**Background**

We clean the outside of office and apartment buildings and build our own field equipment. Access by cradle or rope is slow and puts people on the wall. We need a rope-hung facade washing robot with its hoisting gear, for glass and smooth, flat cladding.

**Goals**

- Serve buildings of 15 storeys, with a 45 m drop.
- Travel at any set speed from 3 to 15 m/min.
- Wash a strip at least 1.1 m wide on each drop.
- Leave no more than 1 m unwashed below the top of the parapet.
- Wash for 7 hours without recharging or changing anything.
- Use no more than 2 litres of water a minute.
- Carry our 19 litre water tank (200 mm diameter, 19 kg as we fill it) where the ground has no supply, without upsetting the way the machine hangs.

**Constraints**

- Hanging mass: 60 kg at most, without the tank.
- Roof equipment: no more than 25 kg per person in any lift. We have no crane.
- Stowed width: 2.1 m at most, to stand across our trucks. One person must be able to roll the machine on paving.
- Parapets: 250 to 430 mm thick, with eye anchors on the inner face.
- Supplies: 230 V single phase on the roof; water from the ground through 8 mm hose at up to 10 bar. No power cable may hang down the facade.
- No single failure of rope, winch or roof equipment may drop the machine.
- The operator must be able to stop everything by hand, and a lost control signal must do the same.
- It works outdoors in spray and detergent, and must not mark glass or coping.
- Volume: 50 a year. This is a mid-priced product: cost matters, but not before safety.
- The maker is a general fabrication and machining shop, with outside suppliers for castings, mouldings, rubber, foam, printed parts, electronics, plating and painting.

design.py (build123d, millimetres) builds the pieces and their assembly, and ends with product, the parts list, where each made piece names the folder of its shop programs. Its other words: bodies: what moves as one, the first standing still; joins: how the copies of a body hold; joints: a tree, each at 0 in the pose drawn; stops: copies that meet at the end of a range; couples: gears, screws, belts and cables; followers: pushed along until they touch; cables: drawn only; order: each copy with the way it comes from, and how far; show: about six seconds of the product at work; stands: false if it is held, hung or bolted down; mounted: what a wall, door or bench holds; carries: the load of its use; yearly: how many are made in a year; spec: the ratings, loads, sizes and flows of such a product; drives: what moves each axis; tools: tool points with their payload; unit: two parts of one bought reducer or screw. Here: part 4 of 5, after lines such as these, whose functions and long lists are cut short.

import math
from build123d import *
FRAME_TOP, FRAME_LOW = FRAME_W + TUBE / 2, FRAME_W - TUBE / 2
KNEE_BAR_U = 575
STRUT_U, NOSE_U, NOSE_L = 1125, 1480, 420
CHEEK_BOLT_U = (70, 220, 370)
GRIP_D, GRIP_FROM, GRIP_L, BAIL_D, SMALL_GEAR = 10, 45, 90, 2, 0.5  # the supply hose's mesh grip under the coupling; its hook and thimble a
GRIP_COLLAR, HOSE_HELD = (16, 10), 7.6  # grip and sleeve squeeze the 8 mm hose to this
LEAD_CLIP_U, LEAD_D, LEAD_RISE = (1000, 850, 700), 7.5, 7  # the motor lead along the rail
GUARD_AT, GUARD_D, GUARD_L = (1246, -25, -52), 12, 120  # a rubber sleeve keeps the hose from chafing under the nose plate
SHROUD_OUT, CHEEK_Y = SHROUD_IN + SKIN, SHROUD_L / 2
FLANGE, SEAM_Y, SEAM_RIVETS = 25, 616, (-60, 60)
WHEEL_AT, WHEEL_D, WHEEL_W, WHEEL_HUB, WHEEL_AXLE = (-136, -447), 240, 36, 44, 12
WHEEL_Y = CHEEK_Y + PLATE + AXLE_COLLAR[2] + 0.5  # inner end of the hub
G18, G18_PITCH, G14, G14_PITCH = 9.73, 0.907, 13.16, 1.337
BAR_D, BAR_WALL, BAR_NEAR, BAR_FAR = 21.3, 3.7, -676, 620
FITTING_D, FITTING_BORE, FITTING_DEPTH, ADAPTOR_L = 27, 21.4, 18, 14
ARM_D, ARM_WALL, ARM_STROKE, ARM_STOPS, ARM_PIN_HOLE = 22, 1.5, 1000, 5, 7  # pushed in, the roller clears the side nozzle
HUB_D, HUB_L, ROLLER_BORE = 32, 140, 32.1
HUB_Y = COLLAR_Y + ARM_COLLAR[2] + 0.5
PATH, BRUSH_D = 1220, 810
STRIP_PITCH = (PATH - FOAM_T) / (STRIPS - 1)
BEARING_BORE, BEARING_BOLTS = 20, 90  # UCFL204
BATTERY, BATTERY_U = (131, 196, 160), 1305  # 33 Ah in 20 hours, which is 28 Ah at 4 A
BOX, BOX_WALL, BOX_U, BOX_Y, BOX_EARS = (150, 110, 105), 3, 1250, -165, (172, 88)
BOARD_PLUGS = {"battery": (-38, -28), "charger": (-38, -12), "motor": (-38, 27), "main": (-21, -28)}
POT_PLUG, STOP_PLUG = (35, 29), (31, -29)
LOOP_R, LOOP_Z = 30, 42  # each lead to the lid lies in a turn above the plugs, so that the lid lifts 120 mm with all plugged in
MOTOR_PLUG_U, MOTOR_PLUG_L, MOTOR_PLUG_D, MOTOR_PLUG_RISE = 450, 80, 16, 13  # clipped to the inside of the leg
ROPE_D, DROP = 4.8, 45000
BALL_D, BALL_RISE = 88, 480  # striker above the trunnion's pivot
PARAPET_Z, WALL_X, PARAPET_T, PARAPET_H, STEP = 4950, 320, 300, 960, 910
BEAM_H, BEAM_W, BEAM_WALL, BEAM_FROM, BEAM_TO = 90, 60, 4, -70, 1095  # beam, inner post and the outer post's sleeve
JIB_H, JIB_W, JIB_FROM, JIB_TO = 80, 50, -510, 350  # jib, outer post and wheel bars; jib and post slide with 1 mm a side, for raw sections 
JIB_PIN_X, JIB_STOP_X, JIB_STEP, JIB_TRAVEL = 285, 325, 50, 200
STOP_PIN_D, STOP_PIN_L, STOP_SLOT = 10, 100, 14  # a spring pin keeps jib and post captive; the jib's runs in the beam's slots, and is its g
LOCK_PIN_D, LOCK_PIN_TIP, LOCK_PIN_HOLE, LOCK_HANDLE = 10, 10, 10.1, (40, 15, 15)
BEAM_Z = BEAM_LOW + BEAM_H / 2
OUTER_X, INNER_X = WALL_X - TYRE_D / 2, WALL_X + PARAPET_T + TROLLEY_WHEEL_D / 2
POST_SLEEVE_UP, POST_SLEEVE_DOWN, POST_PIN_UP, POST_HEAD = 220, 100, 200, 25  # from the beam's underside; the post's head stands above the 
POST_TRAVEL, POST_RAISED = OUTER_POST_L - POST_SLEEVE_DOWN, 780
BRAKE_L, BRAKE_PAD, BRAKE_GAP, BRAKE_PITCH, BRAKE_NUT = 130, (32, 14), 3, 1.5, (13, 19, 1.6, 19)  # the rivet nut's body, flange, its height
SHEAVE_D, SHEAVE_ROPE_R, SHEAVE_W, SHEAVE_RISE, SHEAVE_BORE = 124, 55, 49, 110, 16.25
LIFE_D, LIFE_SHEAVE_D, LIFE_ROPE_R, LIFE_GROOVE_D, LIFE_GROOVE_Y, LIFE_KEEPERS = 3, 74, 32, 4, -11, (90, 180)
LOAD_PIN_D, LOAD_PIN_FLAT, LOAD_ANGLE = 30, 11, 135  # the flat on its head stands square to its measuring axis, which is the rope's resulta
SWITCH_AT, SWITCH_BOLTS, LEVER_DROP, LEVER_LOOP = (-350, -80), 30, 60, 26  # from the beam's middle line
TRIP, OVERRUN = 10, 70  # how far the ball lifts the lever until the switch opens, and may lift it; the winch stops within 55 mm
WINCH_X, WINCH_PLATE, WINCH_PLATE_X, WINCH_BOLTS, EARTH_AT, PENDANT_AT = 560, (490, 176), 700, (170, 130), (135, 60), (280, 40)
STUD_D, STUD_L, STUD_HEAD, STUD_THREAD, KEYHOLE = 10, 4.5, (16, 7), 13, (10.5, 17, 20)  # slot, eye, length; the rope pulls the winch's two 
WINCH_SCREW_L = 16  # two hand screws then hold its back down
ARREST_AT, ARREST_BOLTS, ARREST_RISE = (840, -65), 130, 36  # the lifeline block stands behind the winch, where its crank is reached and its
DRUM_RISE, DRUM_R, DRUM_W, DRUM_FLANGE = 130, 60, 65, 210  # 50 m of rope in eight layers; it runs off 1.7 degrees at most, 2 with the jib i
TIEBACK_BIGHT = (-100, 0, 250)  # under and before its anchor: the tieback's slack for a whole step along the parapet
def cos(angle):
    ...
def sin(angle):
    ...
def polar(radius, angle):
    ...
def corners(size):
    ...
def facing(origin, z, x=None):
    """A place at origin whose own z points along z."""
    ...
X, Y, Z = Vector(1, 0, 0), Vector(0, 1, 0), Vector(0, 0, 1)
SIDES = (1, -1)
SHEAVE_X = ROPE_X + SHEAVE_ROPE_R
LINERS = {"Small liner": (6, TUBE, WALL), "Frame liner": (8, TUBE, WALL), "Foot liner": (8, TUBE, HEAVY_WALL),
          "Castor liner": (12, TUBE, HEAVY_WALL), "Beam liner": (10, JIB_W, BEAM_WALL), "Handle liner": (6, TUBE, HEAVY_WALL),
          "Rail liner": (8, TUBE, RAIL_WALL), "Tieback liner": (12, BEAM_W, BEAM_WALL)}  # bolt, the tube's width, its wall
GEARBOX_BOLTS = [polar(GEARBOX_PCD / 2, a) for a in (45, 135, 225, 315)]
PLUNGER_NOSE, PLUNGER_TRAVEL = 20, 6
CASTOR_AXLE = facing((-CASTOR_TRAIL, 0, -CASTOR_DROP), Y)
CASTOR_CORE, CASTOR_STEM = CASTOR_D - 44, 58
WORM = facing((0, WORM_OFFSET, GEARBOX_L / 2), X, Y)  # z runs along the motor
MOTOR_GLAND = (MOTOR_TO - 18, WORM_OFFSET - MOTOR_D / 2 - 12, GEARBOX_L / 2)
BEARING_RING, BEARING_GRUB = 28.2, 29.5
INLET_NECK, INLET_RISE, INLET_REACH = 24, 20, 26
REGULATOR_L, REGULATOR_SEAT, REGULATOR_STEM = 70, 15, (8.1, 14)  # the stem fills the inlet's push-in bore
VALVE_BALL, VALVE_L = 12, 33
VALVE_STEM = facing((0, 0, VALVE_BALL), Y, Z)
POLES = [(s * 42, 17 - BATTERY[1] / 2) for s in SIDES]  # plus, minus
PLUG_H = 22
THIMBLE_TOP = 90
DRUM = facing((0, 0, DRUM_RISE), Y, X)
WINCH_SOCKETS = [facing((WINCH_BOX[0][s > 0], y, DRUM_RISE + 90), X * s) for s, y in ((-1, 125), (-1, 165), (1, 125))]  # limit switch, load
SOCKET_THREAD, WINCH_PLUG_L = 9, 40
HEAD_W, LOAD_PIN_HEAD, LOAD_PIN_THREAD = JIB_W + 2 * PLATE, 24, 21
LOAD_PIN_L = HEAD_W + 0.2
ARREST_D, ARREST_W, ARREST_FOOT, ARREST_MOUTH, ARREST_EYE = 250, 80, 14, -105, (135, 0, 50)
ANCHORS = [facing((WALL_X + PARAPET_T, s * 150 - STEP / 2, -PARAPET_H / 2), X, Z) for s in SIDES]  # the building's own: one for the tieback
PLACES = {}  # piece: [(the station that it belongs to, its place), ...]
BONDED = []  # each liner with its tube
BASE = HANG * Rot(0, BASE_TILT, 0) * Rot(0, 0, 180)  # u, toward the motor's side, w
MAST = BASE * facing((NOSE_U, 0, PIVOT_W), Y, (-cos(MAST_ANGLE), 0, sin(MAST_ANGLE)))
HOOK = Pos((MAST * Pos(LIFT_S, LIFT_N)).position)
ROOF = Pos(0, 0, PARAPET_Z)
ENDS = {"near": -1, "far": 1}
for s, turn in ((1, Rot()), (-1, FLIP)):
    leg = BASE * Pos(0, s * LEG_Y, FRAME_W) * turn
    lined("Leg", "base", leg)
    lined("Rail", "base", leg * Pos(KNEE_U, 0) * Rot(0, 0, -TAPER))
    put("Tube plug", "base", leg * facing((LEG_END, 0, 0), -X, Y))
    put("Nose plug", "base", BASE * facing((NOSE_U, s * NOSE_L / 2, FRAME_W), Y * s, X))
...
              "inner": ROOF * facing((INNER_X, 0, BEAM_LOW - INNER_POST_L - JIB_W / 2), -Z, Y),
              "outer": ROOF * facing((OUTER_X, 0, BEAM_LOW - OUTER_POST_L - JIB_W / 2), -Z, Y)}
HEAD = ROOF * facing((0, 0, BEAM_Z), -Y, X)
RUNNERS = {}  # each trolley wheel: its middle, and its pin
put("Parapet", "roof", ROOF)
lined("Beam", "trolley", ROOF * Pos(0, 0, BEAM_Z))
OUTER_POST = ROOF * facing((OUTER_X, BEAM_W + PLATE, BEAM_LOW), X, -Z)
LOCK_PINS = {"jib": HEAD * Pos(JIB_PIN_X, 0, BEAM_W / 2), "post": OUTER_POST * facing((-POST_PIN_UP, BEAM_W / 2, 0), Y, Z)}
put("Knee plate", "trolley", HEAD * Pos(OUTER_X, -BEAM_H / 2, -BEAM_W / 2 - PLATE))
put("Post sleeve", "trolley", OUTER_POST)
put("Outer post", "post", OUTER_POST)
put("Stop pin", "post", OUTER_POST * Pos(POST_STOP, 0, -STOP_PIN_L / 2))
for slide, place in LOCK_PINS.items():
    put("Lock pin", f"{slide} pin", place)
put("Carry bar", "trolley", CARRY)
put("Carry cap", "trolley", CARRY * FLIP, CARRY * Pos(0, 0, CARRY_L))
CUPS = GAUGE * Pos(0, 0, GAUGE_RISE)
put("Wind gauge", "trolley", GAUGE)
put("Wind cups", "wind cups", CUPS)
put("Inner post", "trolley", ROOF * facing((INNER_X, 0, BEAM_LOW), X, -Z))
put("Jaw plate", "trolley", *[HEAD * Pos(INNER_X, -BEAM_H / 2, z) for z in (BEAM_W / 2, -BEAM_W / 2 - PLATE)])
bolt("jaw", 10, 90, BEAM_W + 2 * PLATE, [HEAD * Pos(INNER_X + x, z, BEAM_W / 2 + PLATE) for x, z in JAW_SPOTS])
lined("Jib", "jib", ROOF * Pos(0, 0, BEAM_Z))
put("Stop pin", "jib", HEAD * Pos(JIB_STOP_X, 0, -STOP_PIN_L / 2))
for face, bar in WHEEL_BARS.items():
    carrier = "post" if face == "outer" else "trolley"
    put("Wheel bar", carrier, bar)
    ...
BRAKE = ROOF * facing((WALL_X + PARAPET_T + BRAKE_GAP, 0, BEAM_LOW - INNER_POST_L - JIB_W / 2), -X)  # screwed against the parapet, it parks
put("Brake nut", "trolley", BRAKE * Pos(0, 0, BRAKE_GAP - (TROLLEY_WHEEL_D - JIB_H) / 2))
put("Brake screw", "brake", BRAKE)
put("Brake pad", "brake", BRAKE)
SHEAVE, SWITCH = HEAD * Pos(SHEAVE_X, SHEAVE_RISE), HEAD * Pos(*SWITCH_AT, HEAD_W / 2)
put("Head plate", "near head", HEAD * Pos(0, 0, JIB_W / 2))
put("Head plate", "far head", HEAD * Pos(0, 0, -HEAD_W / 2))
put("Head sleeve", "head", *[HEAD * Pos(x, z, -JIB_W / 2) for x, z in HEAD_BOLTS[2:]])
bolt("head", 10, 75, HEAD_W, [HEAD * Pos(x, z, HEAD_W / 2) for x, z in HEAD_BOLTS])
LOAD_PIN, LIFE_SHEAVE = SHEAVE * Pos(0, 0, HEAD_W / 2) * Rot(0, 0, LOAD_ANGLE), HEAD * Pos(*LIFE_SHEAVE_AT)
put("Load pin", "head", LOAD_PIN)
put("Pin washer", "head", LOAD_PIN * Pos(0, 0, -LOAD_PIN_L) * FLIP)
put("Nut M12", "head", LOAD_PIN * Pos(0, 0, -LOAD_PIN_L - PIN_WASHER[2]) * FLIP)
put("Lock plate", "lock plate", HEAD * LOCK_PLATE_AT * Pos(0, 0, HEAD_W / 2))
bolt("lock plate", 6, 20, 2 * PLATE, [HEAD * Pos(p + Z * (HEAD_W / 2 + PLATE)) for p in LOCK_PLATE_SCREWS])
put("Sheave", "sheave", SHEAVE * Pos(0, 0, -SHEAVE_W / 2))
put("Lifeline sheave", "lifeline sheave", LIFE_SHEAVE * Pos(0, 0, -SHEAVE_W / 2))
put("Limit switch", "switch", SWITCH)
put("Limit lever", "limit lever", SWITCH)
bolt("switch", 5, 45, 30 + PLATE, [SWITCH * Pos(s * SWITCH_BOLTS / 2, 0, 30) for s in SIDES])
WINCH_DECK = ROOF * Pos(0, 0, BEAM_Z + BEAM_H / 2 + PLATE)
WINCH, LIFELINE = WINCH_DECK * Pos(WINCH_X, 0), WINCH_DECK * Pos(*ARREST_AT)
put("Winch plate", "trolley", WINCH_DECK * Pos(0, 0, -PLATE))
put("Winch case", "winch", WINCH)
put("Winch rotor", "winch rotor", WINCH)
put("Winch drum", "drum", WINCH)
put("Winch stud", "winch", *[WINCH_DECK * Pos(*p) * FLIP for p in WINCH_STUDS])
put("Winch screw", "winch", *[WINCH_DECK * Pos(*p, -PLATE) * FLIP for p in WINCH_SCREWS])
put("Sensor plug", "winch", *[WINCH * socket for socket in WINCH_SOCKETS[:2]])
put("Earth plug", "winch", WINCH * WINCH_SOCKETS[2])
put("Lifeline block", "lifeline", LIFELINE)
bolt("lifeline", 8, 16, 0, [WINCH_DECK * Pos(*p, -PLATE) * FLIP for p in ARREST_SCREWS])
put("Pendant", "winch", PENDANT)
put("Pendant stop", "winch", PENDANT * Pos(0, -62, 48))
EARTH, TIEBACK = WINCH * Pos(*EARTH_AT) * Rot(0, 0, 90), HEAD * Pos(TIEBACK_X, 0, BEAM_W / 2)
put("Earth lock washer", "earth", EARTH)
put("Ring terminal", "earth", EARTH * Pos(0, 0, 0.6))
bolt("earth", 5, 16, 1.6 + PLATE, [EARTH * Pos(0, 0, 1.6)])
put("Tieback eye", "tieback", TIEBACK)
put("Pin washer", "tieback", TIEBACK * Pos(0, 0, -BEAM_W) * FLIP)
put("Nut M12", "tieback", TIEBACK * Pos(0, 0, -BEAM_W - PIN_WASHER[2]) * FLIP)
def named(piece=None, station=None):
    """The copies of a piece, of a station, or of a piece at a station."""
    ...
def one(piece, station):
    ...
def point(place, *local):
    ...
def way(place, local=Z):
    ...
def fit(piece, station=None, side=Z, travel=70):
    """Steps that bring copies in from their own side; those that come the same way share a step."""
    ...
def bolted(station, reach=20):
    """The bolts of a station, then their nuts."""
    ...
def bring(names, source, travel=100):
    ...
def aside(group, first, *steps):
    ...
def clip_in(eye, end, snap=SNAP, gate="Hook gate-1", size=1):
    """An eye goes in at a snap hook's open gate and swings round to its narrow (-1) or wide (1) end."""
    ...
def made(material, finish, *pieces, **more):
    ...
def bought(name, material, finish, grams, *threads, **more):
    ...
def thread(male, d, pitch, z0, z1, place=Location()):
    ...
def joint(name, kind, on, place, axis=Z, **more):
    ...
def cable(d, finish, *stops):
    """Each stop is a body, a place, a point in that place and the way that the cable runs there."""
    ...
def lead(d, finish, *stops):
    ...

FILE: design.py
def looped(d, finish, start, end, lane):
    """A lead from the box to a part on the lid, with its service loop between; lane keeps it beside the others."""
    first, last = ((PCB.inverse() * place * Pos(*at)).position for place, at, _ in (start, end))
    begin = math.degrees(math.atan2(first.Y, first.X)) + 60
    turn = 240 + (math.degrees(math.atan2(last.Y, last.X)) - 60 - begin - 240) % 360
    angles = [begin + turn * k / 6 for k in range(7)]
    return lead(d, finish, start, *[(PCB, (*polar(LOOP_R + lane, a), LOOP_Z + k), (-sin(a), cos(a), 0)) for k, a in enumerate(angles)], end)


TUBING, SHEET, STAINLESS = "aluminium 6061-T6", "aluminium 5052-H32", "stainless steel 303"
GREY, BLACK, RED, FOAM_GREY, PALE = "#6f716b paint", "#2e302d paint", "#b5433f paint", "#b3ada0 plastic", "aluminium"
GEARMOTOR = "worm gearbox 30:1, NMRV 030, 14 mm hollow shaft, with 12 V 90 W 1800 rpm DC motor, IP55"
CASTOR = "swivel castor with brake, 150 x 32 PU, stem M12 x 58, 80 kg"
WHEEL, BEARING = "five-spoke wheel 240 x 36, plain bore 12, 45 kg", "oval flanged bearing unit UCFL204, stainless insert, shaft 20"
PLUNGER, BALL_VALVE = "index plunger M12x1.5, pin 6, travel 6, stainless", "nozzle shut-off cock G1/4, male to female, 33 long, 10 bar"
STOP_BUTTON, TOGGLE_SWITCH = "emergency stop button 22 mm, 40 mm head, 2 NC, IP65", "toggle switch M12, on-off-on, DPDT, 20 A 12 V, IP67"
MAIN_SWITCH = "toggle switch M12, on-off, 20 A 12 V, sealed"
POTENTIOMETER = "rotary potentiometer 16 mm, 100k linear, D shaft 20, M7, sealed"
HOIST = ("rope winch 125 kg, 3 to 15 m/min: 230 V 500 W 1430 rpm brake motor with inverter, thermal cut-out and fused mains inlet, spur gearbox 36:1, "
         "guarded grooved drum, geared limit switch, load limiter, key switch for rigging and safety radio receiver")
SNAP_HOOK, CHARGE_SOCKET = "screw-gate snap hook 120 x 11, stainless, 300 kg", "keyed two-pole charging inlet M16 with sealing cap, 15 A, IP67"
LIMIT, PENDANT_UNIT = "limit switch with sprung loop lever, 1 NC, IP66", "cordless pendant, safety radio 868 MHz, 200 m: up, down, speed, hold-to-run rig button, brush start and off, emergency stop"
BRAKE_SCREW = "star-knob clamping screw M10 x 115, stainless, with a clip-on swivel pad"
HOSE_HOOK = "screw-gate snap hook 60 x 5.5, stainless, 100 kg"
WIND_GAUGE = "cup wind gauge with settable siren and its own battery, clamp for 30 mm tube, IP65"
TROLLEY_WHEEL = "polyurethane wheel 150 x 50 on a nylon centre, plain bore 20, non-marking, 300 kg"
OUTER_WHEEL, STRIKER = "pneumatic wheel 3.00-4, 260 x 85, bore 20, non-marking, 150 kg", "rope stop ball 88 for 4.8 mm rope"

pieces = {
    **made(TUBING, GREY, "Leg", "Rail", "Knee bar", "Strut bar", "Nose bar"),
    **made(SHEET, GREY, "Tank saddle"),
    **made(TUBING, RED, "Mast"),
    **made(TUBING, BLACK, "Strut", "Strut socket"),
    **made(TUBING, PALE, "Beam", "Jib", "Outer post", "Post sleeve", "Inner post", "Wheel bar", "Carry bar", "Wheel axle", "Sleeve", "Brush core", "Cheek spacer"),
    **made("aluminium 7075-T6", PALE, "Arm"),
    **made("aluminium 6063-T6", BLACK, "Handle"),
    **made(SHEET, PALE, "Shroud", "Near cheek", "Far cheek", "Nose plate", "Drip tray", "Battery tray", "Battery strap", "Strut plate", "Lug plate"),
    **made(SHEET, PALE, "Wheel bracket", "Motor bracket", "Bearing bracket", "Head plate", "Winch plate", "Knee plate", "Jaw plate", "Lock plate"),
    **made(SHEET, BLACK, "Fork blade", "Clamp strip"),
    **made(TUBING, PALE, *LINERS, "Foot angle", "Sleeve block", "Roller spindle", "Axle collar", "Brush collar"),
    **made(TUBING, "black anodised aluminium", "Trunnion", "Arm collar", "Arm cap"),
    **made(STAINLESS, "stainless steel", "Drive stub", "Idle stub", "Pivot sleeve", "Head sleeve", "Wheel pin", "Outer pin", "Axle stub"),
    **made("stainless steel 304", "stainless steel", "Lifeline link"),
    **made("acetal (POM)", "black plastic", "Guide bush", "Slide plug", "Sheave", "Lifeline sheave", "Wheel spacer", "Eye spacer"),
    **made("PVC", "#44464a plastic", "Roller hub", "Spray bar"),
    **made("foam", FOAM_GREY, "Side roller half"),
    **made("foam", "#a4a99c plastic", "Top roller half"),
    **made("foam", "#c8202c plastic", "Finger strip"),
    **made("foam", "black rubber", "Lid gasket", "Battery pad"),
    **made("rubber EPDM", "black rubber", "Splash flap"),
    **made("HDPE", "#e8695f plastic", "Spacer disc"),
    **made("ASA", "white plastic", "Graphics panel"),
    **made("PA12", "dark grey plastic", "Control box", "Control lid"),
    **made("FR4", "green plastic", "Speed board"),
    **{piece: {"bought": f"{standard} {piece.split()[-1]}", "finish": "stainless steel"} for piece in PLACES
       for kind, standard in (("Bolt", "ISO4017"), ("Nut", "ISO7040"), ("Set screw", "ISO4026")) if piece.startswith(kind)},
    "Board screw": {"bought": "ISO7045 M3x6"},
    "Lid screw": {"bought": "ISO7045 M4x12", "finish": "stainless steel"},
    "Board insert": {"bought": "INSERT M3x4"},
    "Lid insert": {"bought": "INSERT M4x6"},
    "Clinch nut": {"bought": "CLINCH M6"},
    "Seam rivet": bought("sealed blind rivet ISO 15973 4 x 8, grip 0.5 to 3", "aluminium", PALE, 0.5, set=True),
    "Cover rivet": bought("sealed blind rivet ISO 15973 4 x 9, grip 2 to 4", "aluminium", PALE, 0.6, set=True),
    "Panel rivet": bought("sealed blind rivet 4 x 9 with a 12 mm flange, grip 2 to 4", "aluminium", "white paint", 0.8, set=True),
    "Nose rivet": bought("sealed blind rivet ISO 15973 4 x 9.5, grip 3 to 5", "aluminium", PALE, 0.6, set=True),
    "Rail rivet": bought("sealed blind rivet 4 x 9.5 with a 12 mm flange, grip 3 to 5", "aluminium", "white paint", 0.8, set=True),
    "Sleeve screw": bought("nylon grub screw M6 x 10, flat point", "pa6", "black plastic", 0.3, thread(True, 6, 1, -10, 0)),
    "Large washer": bought("large washer DIN 9021 M6, stainless", "stainless steel", "stainless steel", 2.8),
    "Spindle washer": bought("large washer DIN 9021 M8, stainless", "stainless steel", "stainless steel", 6.3),
    "Earth lock washer": bought("serrated lock washer DIN 6798 A M5, stainless", "stainless steel", "stainless steel", 0.3),
    "End washer": bought("shaft end washer 6.4 x 24 x 2, black stainless", "stainless steel", "blackened steel", 6.6),
    "Stub pin": bought("spring pin ISO 8752 6 x 30, stainless", "stainless steel", "stainless steel", 4),
    "Plug pin": bought("spring pin ISO 8752 4 x 22, stainless", "stainless steel", "stainless steel", 1.2),
    "Cross pin": bought("spring pin ISO 8752 4 x 30, stainless", "stainless steel", "stainless steel", 1.7),
    "Key": bought("parallel key DIN 6885 A 5 x 5 x 25", "stainless steel", "stainless steel", 4.7),
    "Lifting eye": bought("eye bolt DIN580 M10, 230 kg, stainless A2", "stainless steel", "stainless steel", 93, thread(True, 10, 1.5, -17, 0)),
    "Frame eye": bought("eye bolt M8 x 52, long shank, stainless A2", "stainless steel", "stainless steel", 60, thread(True, 8, 1.25, -52, 0)),
    "Tieback eye": bought("eye bolt M12 x 80, long shank, stainless A2", "stainless steel", "stainless steel", 210, thread(True, 12, 1.75, -80, 0)),
    "Tube plug": bought("tube end plug for tube 40 x 40 x 1.5", "polyethylene", "black plastic", 9),
    "Nose plug": bought("tube end plug for tube 40 x 40 x 3", "polyethylene", "black plastic", 9),
    "Sleeve cap": bought("round tube end plug for tube 30 x 1.5", "polyethylene", "black plastic", 4),
    "Carry cap": bought("round tube end plug for tube 30 x 2", "polyethylene", "black plastic", 4),
    "Stop pin": bought("spring pin ISO 8752 10 x 100, stainless", "stainless steel", "stainless steel", 39),
    "Lock pin": bought("ball lock pin 10 x 60, T handle and lanyard, stainless, 43 kN double shear", "stainless steel", "stainless steel", 60),
    "Winch stud": bought("shoulder screw 10 x 4.5, M8, stainless", "stainless steel", "stainless steel", 17, thread(True, 8, 1.25, -STUD_THREAD, 0)),
    "Winch screw": bought("star-knob screw M8 x 16, stainless stud and collar", "stainless steel", "black plastic", 28, thread(True, 8, 1.25, -WINCH_SCREW_L, 0)),
    "Sensor plug": bought("keyed plug M12x1, 4 poles, IP67", "pa6", "black plastic", 14, thread(True, 12, 1, -SOCKET_THREAD, 0)),
    "Earth plug": bought("keyed earthing plug M12x1, 16 A, IP67", "pa6", "#8fb335 plastic", 14, thread(True, 12, 1, -SOCKET_THREAD, 0)),
    "Edge trim": bought("adhesive-lined edge trim 4 x 8 for 1 mm sheet, cut to 390", "PVC", "#55574f plastic", 12),
    "Axle cap": bought("push-on axle cap 12 mm, domed, stainless", "stainless steel", "chrome", 3),
    "Star knob": bought("self-locking star knob 40, M8 bush with nylon insert", "pa6", "black plastic", 21, thread(False, 8, 1.25, 0, 14)),
    "Plunger body": bought(PLUNGER, "stainless steel", "stainless steel", 16, thread(True, 12, 1.5, -PLUNGER_NOSE, -1)),
    "Plunger knob": bought(PLUNGER, "stainless steel", "black plastic", 16),
    "Wheel centre": bought(WHEEL, "PP", "#c9353a plastic", 230),
    "Wheel tyre": bought(WHEEL, "rubber", "#3a3230 plastic", 220),
    "Castor stem": bought(CASTOR, "zinc steel", "zinc steel", 190, thread(True, 12, 1.75, 0, CASTOR_STEM)),
    "Castor fork": bought(CASTOR, "zinc steel", "zinc steel", 540),
    "Castor pedal": bought(CASTOR, "pa6", "#9c4530 plastic", 30),
    "Castor wheel": bought(CASTOR, "PP", "#3c3f38 plastic", 170),
    "Castor tyre": bought(CASTOR, "rubber", "#9d4a4c plastic", 250),
    "Gearbox case": bought(GEARMOTOR, "aluminium", "#d9dad4 paint", 780, *[thread(False, 6, 1, 0, 11, Pos(*p)) for p in GEARBOX_BOLTS]),
    "Worm wheel": bought(GEARMOTOR, "bronze", "bronze", 320),
    "Motor stator": bought(GEARMOTOR, "steel", "#3c3f3a paint", 1350),
    "Motor rotor": bought(GEARMOTOR, "steel", "copper", 850),
    "Bearing housing": bought(BEARING, "stainless steel", "stainless steel", 388),
    "Bearing ring": bought(BEARING, "stainless steel", "bright steel", 72, thread(False, 6, 1, BEARING_BORE / 2, BEARING_RING / 2, facing((0, 0, BEARING_GRUB), X))),
    "Nozzle": bought("flat-fan nozzle G1/8, 110 degrees, 0.3 l/min at 3 bar", "acetal", "#d8b92a plastic", 3, thread(True, G18, G18_PITCH, -7, 0)),
    "Side nozzle": bought("swivelling elbow nozzle G1/4, 0.3 l/min at 3 bar", "brass", "nickel", 38, thread(True, G14, G14_PITCH, -8, 0)),
    "Feed elbow": bought("push-in elbow G1/8, 8 mm tube, 10 bar", "acetal", "black plastic", 14, thread(True, G18, G18_PITCH, -7, 0)),
    "Inlet elbow": bought("push-in bulkhead elbow M14x1, 8 mm tube, 10 bar", "brass", "nickel", 42, thread(True, 14, 1, -INLET_NECK, 0)),
    "Inlet nut": bought("panel nut M14x1", "brass", "nickel", 5, thread(False, 14, 1, 0, 4)),
    "Regulator": bought("in-line water pressure regulator, 8 mm plug-in stem to 8 mm push-in, 3 bar within 0.3, inlet up to 10 bar", "acetal", "black plastic", 90),
    "Hose coupling": bought("quick coupling for 8 mm hose, with shut-off, 10 bar", "acetal", "#5a4a48 plastic", 12),
    "Bar cap": bought("solvent-weld end cap for 1/2 inch pipe", "PVC", "#44464a plastic", 6),
    "Bar adaptor": bought("solvent-weld adaptor for 1/2 inch pipe, stainless G1/4 insert", "PVC", "#44464a plastic", 16, thread(False, G14, G14_PITCH, 3, ADAPTOR_L)),
    "Hose stop": bought("clamp-on stop 26 x 16 for 8 mm hose", "pa6", "#c8484e plastic", 9),
    "Hose guard": bought("chafe sleeve 12 x 120 for 8 mm hose", "rubber EPDM", "black rubber", 9),
    "Hose grip": bought("mesh support grip for 8 mm hose, stainless, with a 2 mm wire bail, 1.5 kN", "stainless steel", "stainless steel", 14),
    "Grip eye": bought("thimble eye with swaged ferrule on the 2 mm bail", "stainless steel", "stainless steel", 10),
    "Hose hook": bought(HOSE_HOOK, "stainless steel", "stainless steel", 18),

    "Hose hook gate": bought(HOSE_HOOK, "stainless steel", "stainless steel", 7),
    "Valve body": bought(BALL_VALVE, "brass", "nickel", 62, thread(True, G14, G14_PITCH, -9, 0), thread(False, G14, G14_PITCH, VALVE_L - 9, VALVE_L)),
    "Valve handle": bought(BALL_VALVE, "aluminium", "black plastic", 7),
    "Pipe clip": bought("P-clip for 21.3 mm pipe, band 15 wide, rubber-lined stainless, M6", "stainless steel", "stainless steel", 16),
    "Battery": bought("sealed lead-acid battery 12 V 33 Ah, 196 x 131 x 160, M5 terminals", "ABS", "#3c403a plastic", 9700,
                      *[thread(False, 5, 0.8, BATTERY[2] - 9, BATTERY[2] + 2, Pos(*p)) for p in POLES]),
    "Terminal fuse": bought("terminal fuse holder M5 with 15 A blade fuse", "copper", "red plastic", 18),
    "Ring terminal": bought("ring terminal M5, 2.5 mm2", "copper", "blue plastic", 2),
    "Plus boot": bought("push-on battery terminal boot, red", "rubber", "red rubber", 4),
    "Minus boot": bought("push-on battery terminal boot, black", "rubber", "black rubber", 4),
    "Lead clip": bought("self-adhesive cable clip for 7.5 mm", "pa6", "black plastic", 1.5),
    "Plug clip": bought("self-adhesive spring clip for 16 mm", "pa6", "black plastic", 2),
    "Gland": bought("dome-top cable gland M16 x 1.5 for 5 to 8 mm, polyamide, IP68", "pa6", "light grey plastic", 6.4, thread(True, 16, 1.5, -9, 0)),
    "Charge socket": bought(CHARGE_SOCKET, "pa6", "black plastic", 12, thread(True, 16, 1.5, -12, 0)),
    "Socket cap": bought(CHARGE_SOCKET, "rubber", "black rubber", 2),
    "Gland nut": bought("gland locknut M16x1.5", "pa6", "light grey plastic", 1.3, thread(False, 16, 1.5, 0, 5)),
    "Stop body": bought(STOP_BUTTON, "pa6", "yellow plastic", 22, thread(True, 22, 1.5, -30, 0)),
    "Stop head": bought(STOP_BUTTON, "pa6", "red plastic", 14),
    "Stop nut": bought("panel nut M22x1.5", "pa6", "grey plastic", 4, thread(False, 22, 1.5, 0, 6)),
    "Toggle body": bought(TOGGLE_SWITCH, "pa6", "black plastic", 23, thread(True, 12, 1, 0, 12)),
    "Toggle lever": bought(TOGGLE_SWITCH, "brass", "nickel", 5.5),
    "Main switch": bought(MAIN_SWITCH, "pa6", "black plastic", 30, thread(True, 12, 1, 0, 12)),
    "Main lever": bought(MAIN_SWITCH, "brass", "nickel", 5.5),
    "Toggle nut": bought("panel nut M12x1", "brass", "nickel", 2.4, thread(False, 12, 1, 0, 3)),
    "Pot body": bought(POTENTIOMETER, "zinc", "zinc steel", 6.5, thread(True, 7, 0.75, 0, 7)),
    "Pot shaft": bought(POTENTIOMETER, "aluminium", PALE, 1.6),
    "Pot nut": bought("panel nut M7x0.75", "brass", "nickel", 0.8, thread(False, 7, 0.75, 0, 2)),
    "Speed knob": bought("fluted push-on knob, 20 across, for a 6 mm D shaft", "abs", "black plastic", 3),
    "Board plug": bought("keyed terminal plug with its header, 5.08 mm, 2 poles, 16 A", "pa6", "green plastic", 5),
    "Pot plug": bought("keyed terminal plug with its header, 5.08 mm, 3 poles", "pa6", "green plastic", 7),
    "Stop plug": bought("keyed terminal plug with its header, 5.08 mm, 4 poles", "pa6", "green plastic", 9),
    "Radio receiver": bought("two-way safety radio module 868 MHz, 12 V 0.3 W, board mounted: stop contact, start contact, stop input", "pa6", "black plastic", 22),
    "Motor plug": bought("keyed in-line plug and socket, 2 poles, 20 A, IP67", "pa6", "black plastic", 24),
    "Snap hook": bought(SNAP_HOOK, "stainless steel", "stainless steel", 145),
    "Hook gate": bought(SNAP_HOOK, "stainless steel", "stainless steel", 55),
    "Rope eye": bought("thimble eye with swaged ferrule on 4.8 mm wire rope", "stainless steel", "stainless steel", 55),
    "Lifeline hook": bought(SNAP_HOOK, "stainless steel", "stainless steel", 145),
    "Lifeline gate": bought(SNAP_HOOK, "stainless steel", "stainless steel", 55),
    "Lifeline eye": bought("thimble eye with swaged ferrule on the 3 mm lifeline", "stainless steel", "stainless steel", 55),
    "Striker ball": bought(STRIKER, "rubber", "#c8484e plastic", 200),
    "Striker cap": bought(STRIKER, "pa6", "#5a3434 plastic", 40),
    "Winch case": bought(HOIST, "steel", "#8b8e88 paint", 12000, *[thread(False, 8, 1.25, 0, 14, Pos(*p)) for p in corners(WINCH_BOLTS)],
                         *[thread(False, 12, 1, -SOCKET_THREAD - 1, 0, socket) for socket in WINCH_SOCKETS]),
    "Winch rotor": bought(HOIST, "steel", "bright steel", 2500),
    "Winch drum": bought(HOIST, "steel", "#4a4a48 paint", 4500),
    "Pendant": bought(PENDANT_UNIT, "PP", "yellow plastic", 330),
    "Pendant stop": bought(PENDANT_UNIT, "pa6", "red plastic", 20),
    "Limit switch": bought(LIMIT, "zinc", "grey paint", 220),
    "Limit lever": bought(LIMIT, "steel", "yellow paint", 50),
    "Wind gauge": bought(WIND_GAUGE, "pa6", "grey plastic", 320),
    "Wind cups": bought(WIND_GAUGE, "pa6", "black plastic", 30),
    "Lifeline block": bought("foot-mounted self-retracting lifeline for loads, with lowering crank, 50 m of 3 mm wire, braking at 2 kN", "aluminium", "#3d5f8c paint", 7000,
                             *[thread(False, 8, 1.25, 0, ARREST_FOOT, Pos(s * ARREST_BOLTS / 2, 0)) for s in SIDES]),
    "Outer wheel": bought(OUTER_WHEEL, "PP", "grey plastic", 450),
    "Outer tyre": bought(OUTER_WHEEL, "rubber", "#9a9a96 plastic", 900),
    "Trolley wheel": bought(TROLLEY_WHEEL, "pa6", "white plastic", 330),
    "Trolley tyre": bought(TROLLEY_WHEEL, "polyurethane", "#b0803c plastic", 300),
    "Brake nut": bought("blind rivet nut M10, flat head, grip 1 to 3.5, nickel-plated brass", "brass", "nickel", 12, thread(False, 10, BRAKE_PITCH, -BRAKE_NUT[3], BRAKE_NUT[2]), set=True),
    "Brake screw": bought(BRAKE_SCREW, "stainless steel", "stainless steel", 100, thread(True, 10, BRAKE_PITCH, -BRAKE_L, -BRAKE_PAD[1])),
    "Brake pad": bought(BRAKE_SCREW, "pa6", "black plastic", 15),
    "Load pin": bought("load pin 16 x 58 with keeper flat, 2.5 kN, M12 end, IP67", "stainless steel", "stainless steel", 190, thread(True, 12, 1.75, -LOAD_PIN_L - LOAD_PIN_THREAD, -LOAD_PIN_L)),
    "Pin washer": {"bought": "ISO7089 M12", "finish": "stainless steel"},
    "Parapet": {"bought": "top of the facade that is washed", "finish": "#e0e1dd paint", "prop": True},
}

BRUSH_AXIS = OUTWARD["far"]
HEADROOM = round(point(SWITCH, 0, -LEVER_DROP)[2] - 3 - point(HOOK, 0, 0, BALL_RISE + BALL_D / 2)[2] + OVERRUN, 1)
BRAKE_ON = 360 * BRAKE_GAP / BRAKE_PITCH
PIN_OUT = BEAM_W + LOCK_PIN_TIP
LANDING = 38  # the nose goes down so far before the castors stand beside the wheels
joints = [
    # The trolley is pushed along the whole parapet
    {**joint("traverse", "slide", "roof", WHEEL_BARS["top"], X, range=[-STEP, 0], lifts_off=True), "moves": "trolley"},
    *[joint(f"{slide} pin", "slide", "trolley", place, range=[0, PIN_OUT], comes_out=True) for slide, place in LOCK_PINS.items()],
    joint("jib", "slide", "trolley", HEAD * Pos(OUTER_X, 0), X, range=[0, JIB_TRAVEL], after={"jib pin": PIN_OUT}, holds_by=[one("Lock pin", "jib pin"), "Jib-1"]),
    joint("post", "slide", "trolley", OUTER_POST, -X, range=[0, POST_TRAVEL], after={"post pin": PIN_OUT}, holds_by=[one("Lock pin", "post pin"), "Outer post-1"]),
    *[joint(name, "hinge", "post" if "outer" in name else "trolley", place) for name, (place, _) in RUNNERS.items()],
    joint("brake", "screw", "trolley", BRAKE, pitch=BRAKE_PITCH, range=[0, BRAKE_ON]),
    joint("drum", "hinge", "trolley", WINCH * DRUM),
    joint("winch rotor", "hinge", "trolley", WINCH * DRUM),
    joint("wind cups", "hinge", "trolley", CUPS),
    joint("sheave", "hinge", "jib", SHEAVE),
    joint("lifeline sheave", "hinge", "jib", LIFE_SHEAVE),
    joint("limit lever", "hinge", "jib", SWITCH * Pos(0, -LEVER_DROP), -Z, range=[0, 25]),
    # The rope serves 15 storeys
    {**joint("lift", "cord", "jib", SHEAVE * Pos(-SHEAVE_ROPE_R, 0), -Y, range=[-HEADROOM, DROP - HEADROOM]), "moves": "hook"},
    {**joint("pitch", "hinge", "hook", HOOK, Y, range=[-LANDING, 15], holds_by="load"), "moves": "frame"},
    joint("brush", "hinge", "frame", BRUSH_AXIS),
    joint("rotor", "hinge", "frame", DRIVE * WORM),
    joint("top roller", "hinge", "frame", TOP_AXLE),
    joint("side valve", "hinge", "frame", VALVE * VALVE_STEM, range=[0, 90]),
    joint("stop button", "slide", "frame", STOP, -Z, range=[0, 4], holds_by=["Stop body-1", "Stop head-1"]),
    joint("reversing switch", "hinge", "frame", TOGGLE * Pos(0, 0, 8), Y, range=[-13, 13], holds_by=["Toggle body-1", "Toggle lever-1"]),
    joint("main switch", "hinge", "frame", MAIN * Pos(0, 0, 8), Y, range=[-13, 13], holds_by=["Main switch-1", "Main lever-1"]),
    joint("speed knob", "hinge", "frame", POT, range=[-150, 150]),
]
for end in ENDS:
    joints += [
        joint(f"{end} pin", "slide", "frame", PLUNGERS[end], range=[0, PLUNGER_TRAVEL]),
        joint(f"{end} arm", "slide", "frame", ARMS[end] * Pos(0, 0, SEAM_Y), range=[-ARM_STROKE, 0], after={f"{end} pin": PLUNGER_TRAVEL},
              holds_by=[one("Plunger knob", f"{end} pin"), one("Arm", f"{end} arm")]),
        joint(f"{end} roller", "hinge", f"{end} arm", ARMS[end] * Pos(0, 0, HUB_Y + HUB_L / 2)),
        joint(f"{end} wheel", "hinge", "frame", WHEELS[end] * Pos(0, 0, WHEEL_Y + WHEEL_HUB / 2)),
        joint(f"{end} castor", "hinge", "frame", CASTORS[end]),
        joint(f"{end} castor wheel", "hinge", f"{end} castor", CASTORS[end] * CASTOR_AXLE),
    ]

# Stations that ride on another body than their own name says; all that are left make up the hanging frame.
RIDES_ON = {station: "trolley" for station in ("jaw", "winch", "lifeline", "earth", "tieback")}
RIDES_ON |= {station: "jib" for station in ("near head", "far head", "head", "lock plate", "switch")}
RIDES_ON |= {station: "brush" for station in ("near brush end", "far brush end", "shaft end", "bearing ring")}
RIDES_ON |= {f"{end} arm end": f"{end} arm" for end in ENDS}
bodies = {name: [] for name in ("roof", *(j["moves"] for j in joints))}
for station in dict.fromkeys(at for places in PLACES.values() for at, _ in places):
    bodies[RIDES_ON.get(station, station if station in bodies else "frame")] += named(station=station)

# The base and the trolley are TIG welded.
joins = [[f"Rail-{k}", other, "weld"] for k in (1, 2) for other in (f"Leg-{k}", "Knee bar-1", "Strut bar-1", "Nose bar-1")]
joins += [[saddle, "Knee bar-1", "weld"] for saddle in named("Tank saddle")]
joins += [["Beam-1", other, "weld"] for other in ("Wheel bar-1", "Winch plate-1", "Carry bar-1")]
joins += [["Knee plate-1", tube, "weld"] for tube in ("Beam-1", "Post sleeve-1")]
joins += [["Inner post-1", "Wheel bar-2", "weld"], ["Inner post-1", "Wheel bar-3", "weld"], ["Outer post-1", "Wheel bar-4", "weld"]]
joins += [["Brake nut-1", "Wheel bar-3", "crimp"], ["Tube plug-3", "Mast-1", "press"], ["Speed knob-1", "Pot shaft-1", "press"],
          ["Pendant-1", "Winch plate-1", "rests"], ["Regulator-1", "Inlet elbow-1", "press"], ["Battery pad-1", "Battery strap-1", "glue"], ["Graphics panel-1", "Knee bar-1", "glue"]]
joins += [[f"{hook}-1", eye, "linked"] for hook, eyes in (("Snap hook", ("Lifting eye-1", "Rope eye-1")), ("Lifeline hook", ("Lifeline link-1", "Lifeline eye-1")),
                                                         ("Hose hook", ("Frame eye-2", "Grip eye-1"))) for eye in eyes]
# The liners go in with retaining compound, after welding and coating.
joins += [[*pair, "glue"] for pair in BONDED]
for k, end in enumerate(ENDS, 1):
    joins += [[f"Tube plug-{k}", f"Leg-{k}", "press"], [f"Nose plug-{k}", "Nose bar-1", "press"], [f"Axle cap-{k}", f"Axle stub-{k}", "press"],
              [f"Plug pin-{k}", f"Arm-{k}", "press"], [f"Sleeve cap-{k}", f"Sleeve-{k}", "press"], [f"Clinch nut-{k}", "Battery tray-1", "press"]]
    joins += [[one("Cross pin", f"{end} {station}"), f"{tube}-{k}", "press"] for station, tube in (("sleeve", "Sleeve"), ("arm", "Arm collar"), ("arm end", "Arm cap"))]
joins += [[pin, stub, "press"] for pin, stub in zip(named("Stub pin"), ["Drive stub-1"] * 2 + ["Idle stub-1"] * 2)]
ROLLERS = {"top roller": "Top roller half", **{f"{end} roller": "Side roller half" for end in ENDS}}
for station, half in ROLLERS.items():
    joins += [[*named(half, station), "glue"], *[[copy, one("Roller hub", station), "glue"] for copy in named(half, station)]]
joins += [[fitting, "Spray bar-1", "glue"] for fitting in ("Bar cap-1", "Bar adaptor-1")]
joins += [[trim, cheek, "glue"] for trim, cheek in zip(named("Edge trim"), ["Near cheek-1", "Far cheek-1"] * 2)]
joins += [[fitting, "Spray bar-1", "glue"] for fitting in named("Nozzle") + ["Feed elbow-1"]]  # thread sealant
# Bolts in tapped holes go in with thread locker.
for size, station, tapped_in in (("M6x16", "shaft end", "Drive stub"), ("M6x12", "gearbox", "Gearbox case"), ("M8x20", "spindle", "Roller spindle"),
                                 ("M6x50", "handle", "Handle"), ("M8x16", "lifeline", "Lifeline block")):
    joins += [[copy, f"{tapped_in}-1", "glue"] for copy in named(f"Bolt {size}", station)]
joins += [[clip, "Rail-1", "glue"] for clip in named("Lead clip")] + [["Plug clip-1", "Leg-1", "glue"], ["Plug clip-1", "Motor plug-1", "clamp"]]
joins += [[stud, "Winch case-1", "glue"] for stud in named("Winch stud")] + [[copy, "Wheel axle-1", "glue"] for copy in named("Axle stub")]
joins += [[one("Stop pin", "jib"), "Jib-1", "press"], [one("Stop pin", "post"), "Outer post-1", "press"]]
joins += [[boot, "Battery-1", "press"] for boot in ("Plus boot-1", "Minus boot-1")] + [[cap, "Carry bar-1", "press"] for cap in named("Carry cap")]
joins += [[clip, "Spray bar-1", "clamp"] for clip in named("Pipe clip")] + [["Wind gauge-1", "Carry bar-1", "clamp"]]
joins += [[insert, "Control box-1", "press"] for insert in named("Board insert") + named("Lid insert")]
joins += [[plug, "Speed board-1", "solder"] for plug in named("Board plug") + ["Pot plug-1", "Stop plug-1", "Radio receiver-1"]]

# Rails:
#   12 V, 15 A: battery, fused at its plus pole -> battery lead -> board plug J1 -> J6 -> main switch, a plain isolator. The charging socket is on J2.
#   12 V, 0.5 A, twice: the radio receiver (J5) and the board's logic each have a fuse of their own ahead of the relay, so no trip of the brush takes the radio off.
#   Relay K1 feeds the half bridge, whose capacitor is charged beforehand. The pendant's start button sets a latch, but only through K1's break contact: a welded relay
#     allows no start. The stop button (J4) and the receiver's stop contact clear the latch, which both shuts the gate driver down and drops K1.
#   Brush motor, 10 A, limited to 15.6 A: half bridge Q1, Q2 -> J3 -> reversing switch -> motor lead and its plug. Speed knob: plug RV1. No brake, no encoder.
#     Over 10.6 A in the motor, or under 10.3 V on the board, for 3 seconds clears the latch too; the pendant starts the brush again.
#   230 V, 3 A: roof supply through a residual-current device -> the winch's own fused inlet, inverter, contactor and brake; an earth wire bonds the trolley.
#   24 V in the winch: its radio receiver; the limit switch (ends the way up); the load pin (stops it over 90 kg, and on the way down under 15 kg, before the rope
#     goes slack); its geared limit switch (slows the last metre up, backs the limit switch, and keeps the dead turns on the drum).
#   Radio: pendant, winch and machine watch one another. Either stop button, or a lost signal, drops both K1 and the winch's contactor.
#   Rigging: with the winch's key on rig, and for as long as the pendant's rig button is held, the winch runs without the 15 kg stop and without the machine's radio.
#     That sends the empty hook down, gives slack to unclip, and brings a dead machine to the ground. The brush stays off; overload, limits and the pendant's stop still act.
ROPE_TOP = BEAM_Z + SHEAVE_RISE + SHEAVE_ROPE_R
LIFE_TOP = (LIFE_SHEAVE * Pos(0, LIFE_ROPE_R, -LIFE_GROOVE_Y)).position
LIFE_RUN = LIFE_TOP - (LIFELINE * Pos(ARREST_MOUTH, 0, ARREST_RISE)).position
BAIL = [(BAIL_END * Pos(0, 0, THIMBLE_TOP * SMALL_GEAR)).position, COUPLING.position - X * 14, (GRIP * Pos(0, 0, GRIP_COLLAR[1] / 2)).position - X * (GRIP_D + BAIL_D) / 2]  # taut, past the coupling
PLUG_TOP = {name: (*at, PLUG_H) for name, at in BOARD_PLUGS.items()}
CORES, SHEATH = {-1: "red plastic", 1: "black plastic"}, DECK * Pos(-85, BOX_Y - 10, BATTERY[2])
HOSE = "#e0565c plastic"  # water: reel -> grip -> coupling -> eye -> bulkhead elbow -> regulator -> spray bar
cables = [
    cable(ROPE_D, "bright steel", ("trolley", WINCH, (0, 0, DRUM_RISE - DRUM_R), -X), ("jib", ROOF, (SHEAVE_X, 0, ROPE_TOP), -X),
          ("jib", SHEAVE, polar(SHEAVE_ROPE_R, 135), (-1, -1, 0)), ("jib", SHEAVE, (-SHEAVE_ROPE_R, 0), -Y), ("hook", ROPE_END, (0, 0, THIMBLE_TOP), -Z)),
    cable(6, "bright steel", ("trolley", TIEBACK, (-19, 0, 46), (-1, -1, 1)), *[("roof", ROOF * ANCHORS[0], at, -Z) for at in (TIEBACK_BIGHT, (0, 0, 0))]),
    # A strop from the lifeline block's eye to an anchor of its own holds the machine if head, jib or trolley let go.
    cable(8, "bright steel", ("trolley", LIFELINE, ARREST_EYE, Y), ("trolley", WINCH_DECK, (BEAM_TO + 60, 20, 0), (0.5, 0, -1)), ("roof", ROOF * ANCHORS[1], (0, 0, 0), -Z)),
    # A tag line draws the lifeline's hook down to the machine, and lets it back up; it is taken off for work
    cable(LIFE_D, "bright steel", ("trolley", LIFELINE, (ARREST_MOUTH, 0, ARREST_RISE), LIFE_RUN), ("jib", Pos(LIFE_TOP), (0, 0, 0), LIFE_RUN),
          *[("jib", LIFE_SHEAVE, (*polar(LIFE_ROPE_R, a), -LIFE_GROOVE_Y), (-sin(a), cos(a), 0)) for a in (135, 180)], ("frame", LIFE_THIMBLE, (0, 0, THIMBLE_TOP), -Z)),
    lead(BAIL_D, "bright steel", *[(Pos(at), (0, 0, 0), run) for at, run in zip(BAIL, (BAIL[1] - BAIL[0], BAIL[1] - BAIL[0], BAIL[2] - BAIL[1]))]),

    lead(8, HOSE, (INLET, (INLET_REACH - 10, 0, INLET_RISE), X), *[(GUARD, (0, 0, k * GUARD_L / 2), Z) for k in range(3)], (HOSE_STOP, (0, 0, 16), -Z), (HOSE_RING, (0, 0, 18), Y),
         (Pos(35, 40, 0) * COUPLING, (0, 0, -170), Z), (COUPLING, (0, 0, -12), Z)),
    lead(8, HOSE, (COUPLING, (0, 0, 12), Z), (GRIP, (0, 0, GRIP_L / 2), Z), (COUPLING, (0, 0, (4 - COUPLING.position.Z) / HOSE_WAY.Z), Z)),
    lead(8, HOSE, (REGULATOR, (0, 0, REGULATOR_L / 2 - REGULATOR_SEAT), Z), (REGULATOR, (0, 0, REGULATOR_L / 2), Z), (BASE, (1215, 110, 110), (-0.6, -0.5, 0.7)), (BASE, (STRUT_U, 55, 190), (-1, -0.2, 0.4)),
         (BASE, (930, 35, 243), (-1, -0.1, 0.2)), (FEED, (150, 0, 32), -X), (FEED, (14, 0, 18), -X)),
    # The battery lead and the motor lead are round two-core cables of 1.5 mm2, on which the glands seal.
    lead(3, CORES[-1], (PLUS, (53, 0, 6), X), (SHEATH, (0, -1.5, 0), -X)),
    lead(3, CORES[1], (MINUS, (24, 0, 3.5), X), (SHEATH, (0, 1.5, 0), -X)),
    lead(LEAD_D, "black rubber", (SHEATH, (0, 0, 0), -X), (PORTS[0], (0, -50, 65), Y), (PORTS[0], (0, 0, 26), -Z), (PORTS[0], (0, 0, -10), -Z)),
    *[lead(3, colour, (PORTS[0], (1.5 * s, 0, -10), -Z), (PCB * Pos(2.5 * s, 0), PLUG_TOP["battery"], -Z)) for s, colour in CORES.items()],
    *[looped(3, colour, (PORTS[2], (1.5 * s, 0, -10), -Z), (TOGGLE, (-9.5, 5.25 * s, -28), Z), 6 + 1.5 * s) for s, colour in CORES.items()],
    *[lead(3, colour, (TOGGLE, (-9.5, 5.25 * s, -28), -Z), (TOGGLE, (0, 0, 2 * s - 39), (2, -s, 0)), (TOGGLE, (9.5, -5.25 * s, -28), Z))
      for s, colour in CORES.items()],  # the crossed links that reverse the motor
    lead(LEAD_D, "black rubber", (PORTS[2], (0, 0, -10), Z), (PORTS[2], (0, 0, 26), Z), (BASE, (STRUT_U - 70, 0, FRAME_LOW + 12), Y),
         *[(clip, (0, 0, LEAD_RISE), X) for clip in LEAD_CLIPS],
         (BASE, (KNEE_BAR_U, CHEEK_Y - 8, FRAME_TOP + 10), (-1, 0.4, 0)), (MOTOR_PLUG, (0, 0, -MOTOR_PLUG_L / 2), Z), (MOTOR_PLUG, (0, 0, -MOTOR_PLUG_L / 4), Z)),
    lead(LEAD_D, "black rubber", (MOTOR_PLUG, (0, 0, MOTOR_PLUG_L / 4), Z), (MOTOR_PLUG, (0, 0, MOTOR_PLUG_L / 2), Z),
         (BASE, (CHEEK_BOLT_U[-1], CHEEK_Y + 16, FRAME_TOP), (-1, 0, 0.4)), (DRIVE, MOTOR_GLAND, Y)),
    *[looped(3, colour, (PCB * Pos(2.5 * s, 0), PLUG_TOP["motor"], Z), (TOGGLE, (0, 5.25 * s, -28), Z), 1.5 * s) for s, colour in CORES.items()],
    *[looped(3, CORES[-1], (PCB * Pos(2.5 * s, 0), PLUG_TOP["main"], Z), (MAIN, (9.5 * s, 0, -28), Z), 1.5 * s - 6) for s in SIDES],
    *[lead(3, colour, (PCB * Pos(2.5 * s, 0), PLUG_TOP["charger"], Z), (PORTS[1], (3 * s, 0, -17), Z)) for s, colour in CORES.items()],
    *[looped(1.5, "yellow plastic", (PCB * Pos(5 * k - 7.5, 0), (*STOP_PLUG, PLUG_H), Z), (STOP, (*tab, -37), Z), -10 - k) for k, tab in enumerate(corners((10, 9)))],
    *[looped(1.5, "blue plastic", (PCB * Pos(5 * k, 0), (*POT_PLUG, PLUG_H), Z), (POT, (5 * k, -16, -3.8), Z), k - 15) for k in (-1, 0, 1)],
    cable(3.5, "#8fb335 plastic", ("trolley", EARTH, (24, 0, 3.5), X), ("trolley", WINCH, (EARTH_AT[0] + 15, 125, 110), Z), ("trolley", WINCH * WINCH_SOCKETS[2], (0, 0, WINCH_PLUG_L), -Z)),
    # The leads of limit switch and load pin hang in a loop beside the jib, for its travel.
    *[cable(6, "black rubber", *start, ("jib", HEAD, (-260, z, 55), X), ("trolley", HEAD, (-170, z - 50, 50), X), ("trolley", HEAD, (-60, z, 36), X), ("trolley", HEAD, (240, z, 36), X),
            ("trolley", HEAD, (310, z + 32, 20), (1, 0.3, -1)), ("trolley", HEAD, (350, z + 50, -60), (0.3, 0.6, -1)), ("trolley", WINCH * socket, (0, 0, WINCH_PLUG_L), -Z))
      for start, z, socket in zip(([("jib", SWITCH, (0, 18, 15), Y)], [("jib", LOAD_PIN, (-LOAD_PIN_D / 2, 0, LOAD_PIN_HEAD / 2), -X)]), (24, 34), WINCH_SOCKETS)],
]

TO_NEAR, TO_FAR, ON_BASE = -Y, Y, way(BASE)
trolley_order = [
    bring(["Wheel bar-1"], -Z), bring(["Winch plate-1", "Carry bar-1"], Z), bring(["Knee plate-1"], TO_FAR), bring(["Post sleeve-1"], TO_FAR),
    aside("post", ["Outer post-1"], bring(["Wheel bar-4"], -Z)), bring(["@post"], -Z, POST_SLEEVE_UP + POST_SLEEVE_DOWN + 2 * POST_HEAD), *fit("Stop pin", "post", travel=STOP_PIN_L),
    *fit("Earth lock washer"), *fit("Ring terminal", "earth"), *bolted("earth"), *fit("Lifeline block"), *bolted("lifeline"),
    aside("jaw", ["Inner post-1"], bring(["Wheel bar-2"], -X), bring(["Wheel bar-3"], -Z), *fit("Brake nut"), *fit("Brake screw", side=-Z, travel=BRAKE_L), *fit("Brake pad")),
    bring(["@jaw"], -Z), bring(["Jaw plate-1"], TO_NEAR), bring(["Jaw plate-2"], TO_FAR), *bolted("jaw", 30), *fit("Wheel spacer")]
for runner, (place, pin) in RUNNERS.items():
    trolley_order += [aside(runner, named(station=runner), bring([pin], way(place), 170)), bring([f"@{runner}"], way(place), 90)]
trolley_order += [
    *[step for carrier in ("trolley", "post") for step in fit("Pin washer", carrier, travel=25) + bolted(carrier, 25)],
    aside("jib", ["Jib-1"], *fit("Beam liner")), bring(["@jib"], -X, JIB_TO - BEAM_FROM + 10), *fit("Stop pin", "jib", travel=STOP_PIN_L), *fit("Lock pin", travel=PIN_OUT + 5),
    bring(["Head plate-2"], TO_FAR), bring(named("Head sleeve"), TO_NEAR), bring(["Sheave-1", "Lifeline sheave-1"], TO_NEAR, 200),
    aside("switch", ["Head plate-1"], bring(["Limit switch-1", "Limit lever-1"], TO_NEAR), *bolted("switch", 70), *fit("Lock plate"), *bolted("lock plate")), bring(["@switch"], TO_NEAR, 200),
    *fit("Load pin", travel=90), *fit("Pin washer", "head"), *bolted("head", 25),
    *fit("Carry cap"), *fit("Tieback liner"), *fit("Tieback eye", travel=90), *fit("Pin washer", "tieback"), *bolted("tieback", 25)]
winch_order = [
    aside("winch", ["Winch case-1", "Winch rotor-1", "Winch drum-1"], *fit("Winch stud")), {"put": ["@winch"], "path": [[KEYHOLE[2], 0, 0], [0, 0, 300]]},
    *[{"put": [screw], "path": [[0, 0, -WINCH_SCREW_L - 2], [0, 150 * s, 0]]} for screw, s in zip(named("Winch screw"), SIDES)],
    *fit("Sensor plug", travel=20), *fit("Earth plug", travel=20), bring(["Pendant-1", "Pendant stop-1"], Z),
    bring(["Wind gauge-1", "Wind cups-1"], TO_NEAR)]

shroud_order = [
    bring(["Near cheek-1"], TO_NEAR), bring(["Far cheek-1"], TO_FAR), *fit("Seam rivet", "shroud"), *fit("Edge trim", side=X),
    aside("tray", ["Drip tray-1"], *fit("Splash flap", side=-Z), *fit("Clamp strip", side=-Z), *fit("Cover rivet", "flap")),
    bring(["@tray"], -Z), *fit("Seam rivet", "tray"), *fit("Cover rivet", "tray"),
    aside("axle", ["Wheel axle-1"], *fit("Axle stub")), bring(["@axle"], -Z), bring(["Wheel bracket-1"], TO_NEAR), bring(["Wheel bracket-2"], TO_FAR), *fit("Large washer", "axle"), *bolted("axle"),
    *fit("Axle collar"), *fit("Set screw M6x6", "axle"), *[bring(named(station=f"{end} wheel"), Y * s) for end, s in ENDS.items()], *fit("Axle cap"),
    *fit("Sleeve block"), *bolted("blocks"),
    aside("spray", ["Spray bar-1"], *[bring([copy], TO_FAR, BAR_FAR - BAR_NEAR) for copy in named("Pipe clip")], *fit("Nozzle"), *fit("Feed elbow"), *fit("Bar cap"), *fit("Bar adaptor"),
          bring(["Valve body-1", "Valve handle-1"], TO_NEAR), *fit("Side nozzle")),
    bring(["@spray"], Z), *bolted("spray")]

brush_order = [*fit("Drive stub"), *fit("Idle stub"), *fit("Stub pin")]
brush_order += [bring([strip], TO_NEAR, PATH + 120 - k * STRIP_PITCH) for k, strip in enumerate(named("Finger strip"))]
brush_order += [*fit("Spacer disc", travel=110), *fit("Brush collar", travel=110), *[step for end in ENDS for step in fit("Set screw M6x10", f"{end} brush end")], *fit("Key")]

box_order = [
    *fit("Board insert", travel=110), *fit("Lid insert"), *fit("Gland"), bring(["Charge socket-1", "Socket cap-1"], way(PORTS[1])), *fit("Gland nut", travel=20),
    aside("board", ["Speed board-1"], *fit("Board plug"), *fit("Pot plug"), *fit("Stop plug"), *fit("Radio receiver")), bring(["@board"], ON_BASE, 110), *fit("Board screw", travel=110),
    aside("lid", ["Control lid-1"], bring(["Stop body-1", "Stop head-1"], ON_BASE), *fit("Stop nut"), bring(["Toggle body-1", "Toggle lever-1"], way(BASE, -Z)),
          bring(["Main switch-1", "Main lever-1"], way(BASE, -Z)), *fit("Toggle nut"),
          bring(["Pot body-1", "Pot shaft-1"], way(BASE, -Z)), *fit("Pot nut"), *fit("Speed knob")),
    *fit("Lid gasket"), bring(["@lid"], ON_BASE), *fit("Lid screw")]

machine_order = [
    *[bring([piece], ON_BASE) for piece in ("Rail-1", "Rail-2", "Strut bar-1", "Knee bar-1", "Leg-1", "Leg-2")],
    bring(named("Tank saddle"), ON_BASE), *fit("Frame liner", "base"), *fit("Small liner", "base"), *fit("Foot liner"), *fit("Castor liner"), *fit("Handle liner"), *fit("Rail liner"),
    *fit("Tube plug", "base"), *fit("Nose plug"), *fit("Handle"), *fit("Large washer", "handle"), *bolted("handle"), *fit("Nose plate", side=-Z), *fit("Nose rivet"),
    aside("hanger", ["Hose hook-1", "Hose hook gate-1"], *[clip_in(eye, end, HOSE_SNAP, "Hose hook gate-1", SMALL_GEAR) for eye, end in (("Frame eye-2", -1), ("Grip eye-1", 1))]),
    bring(["@hanger"], way(HANGER_RING)), bring(["Frame eye-1"], way(HOSE_RING)), *bolted("eyes"), *fit("Inlet elbow"), *fit("Inlet nut"),
    aside("deck", ["Battery tray-1"], *fit("Clinch nut")), bring(["@deck"], ON_BASE), *fit("Foot angle"), *bolted("feet"),
    *[bring([name for part in ("stem", "", "wheel") for name in named(station=f"{end} castor {part}".strip())], way(BASE, -Z)) for end in ENDS], *bolted("castors"),
    aside("shroud", ["Shroud-1"], *shroud_order), bring(["@shroud"], way(BASE, -X), 600),
    *[{"put": step["put"], "path": [way(BASE, Z * 32), list(Vector(step["from"]) * 150)]} for step in fit("Cheek spacer")], *fit("Large washer", "cheek bolts"), *bolted("cheek bolts"),
    aside("brush", ["Brush core-1"], *brush_order), bring(["@brush"], X, 700),
    aside("drive", ["Gearbox case-1", "Worm wheel-1", "Motor stator-1", "Motor rotor-1"], bring(["Motor bracket-1"], TO_NEAR), *bolted("gearbox")), bring(["@drive"], TO_NEAR),
    aside("idler", ["Bearing housing-1", "Bearing ring-1"], bring(["Bearing bracket-1"], TO_FAR), *bolted("bearing")), bring(["@idler"], TO_FAR),
    *bolted("brackets"), *fit("End washer"), *bolted("shaft end"), *fit("Set screw M6x6", "bearing ring"),
    aside("box", ["Control box-1"], *box_order), bring(["Strut socket-1"], ON_BASE), *bolted("socket"), bring(["@box"], ON_BASE), *bolted("box", 130),
    *fit("Battery"), aside("strap", ["Battery strap-1"], *fit("Battery pad", side=-Z, travel=200)), bring(["@strap"], ON_BASE, 200),
    *bolted("battery"), *fit("Terminal fuse"), *fit("Ring terminal", "poles"), *bolted("poles"), *fit("Plus boot"), *fit("Minus boot"),
    *fit("Lead clip", travel=30), aside("motor plug", ["Plug clip-1"], *fit("Motor plug")), bring(["@motor plug"], ON_BASE),
    *fit("Graphics panel", side=-Z), *fit("Panel rivet"), *fit("Rail rivet"),
    *[aside(tube, [f"{tube.title()}-1"], *fit("Frame liner", tube), *fit("Small liner", tube)) for tube in ("strut", "mast")],
    bring(["@strut"], ON_BASE, 130), *bolted("strut"), *fit("Star knob"), bring(["@mast"], ON_BASE), *bolted("mast"), *fit("Tube plug", "mast"),
    bring(["Strut plate-1"], TO_NEAR), bring(["Strut plate-2"], TO_FAR), *bolted("strut plates"),
    aside("arrest", ["Lifeline hook-1", "Lifeline gate-1"], *[clip_in(eye, end, LIFE_SNAP, "Lifeline gate-1") for eye, end in (("Lifeline link-1", -1), ("Lifeline eye-1", 1))],
          bring(["Pivot sleeve-2"], TO_NEAR), *fit("Eye spacer")), bring(["@arrest"], Z), *bolted("arrest"),
    bring(["Lug plate-1"], TO_NEAR), bring(["Lug plate-2"], TO_FAR), *bolted("lug"),
    aside("trunnion", ["Snap hook-1", "Hook gate-1"], clip_in("Lifting eye-1", -1), clip_in("Rope eye-1", 1),
          bring(["Trunnion-1"], -Z), *fit("Set screw M6x10", "hook"), bring(["Pivot sleeve-1"], TO_NEAR)),
    bring(["@trunnion"], Z), *bolted("pivot"),
    *fit("Fork blade"), *bolted("fork"),
    aside("top roller", named("Roller hub", "top roller"), *fit("Top roller half", travel=80), *fit("Roller spindle", travel=150)), bring(["@top roller"], way(MAST, X), 200),
    *fit("Spindle washer"), *bolted("spindle")]
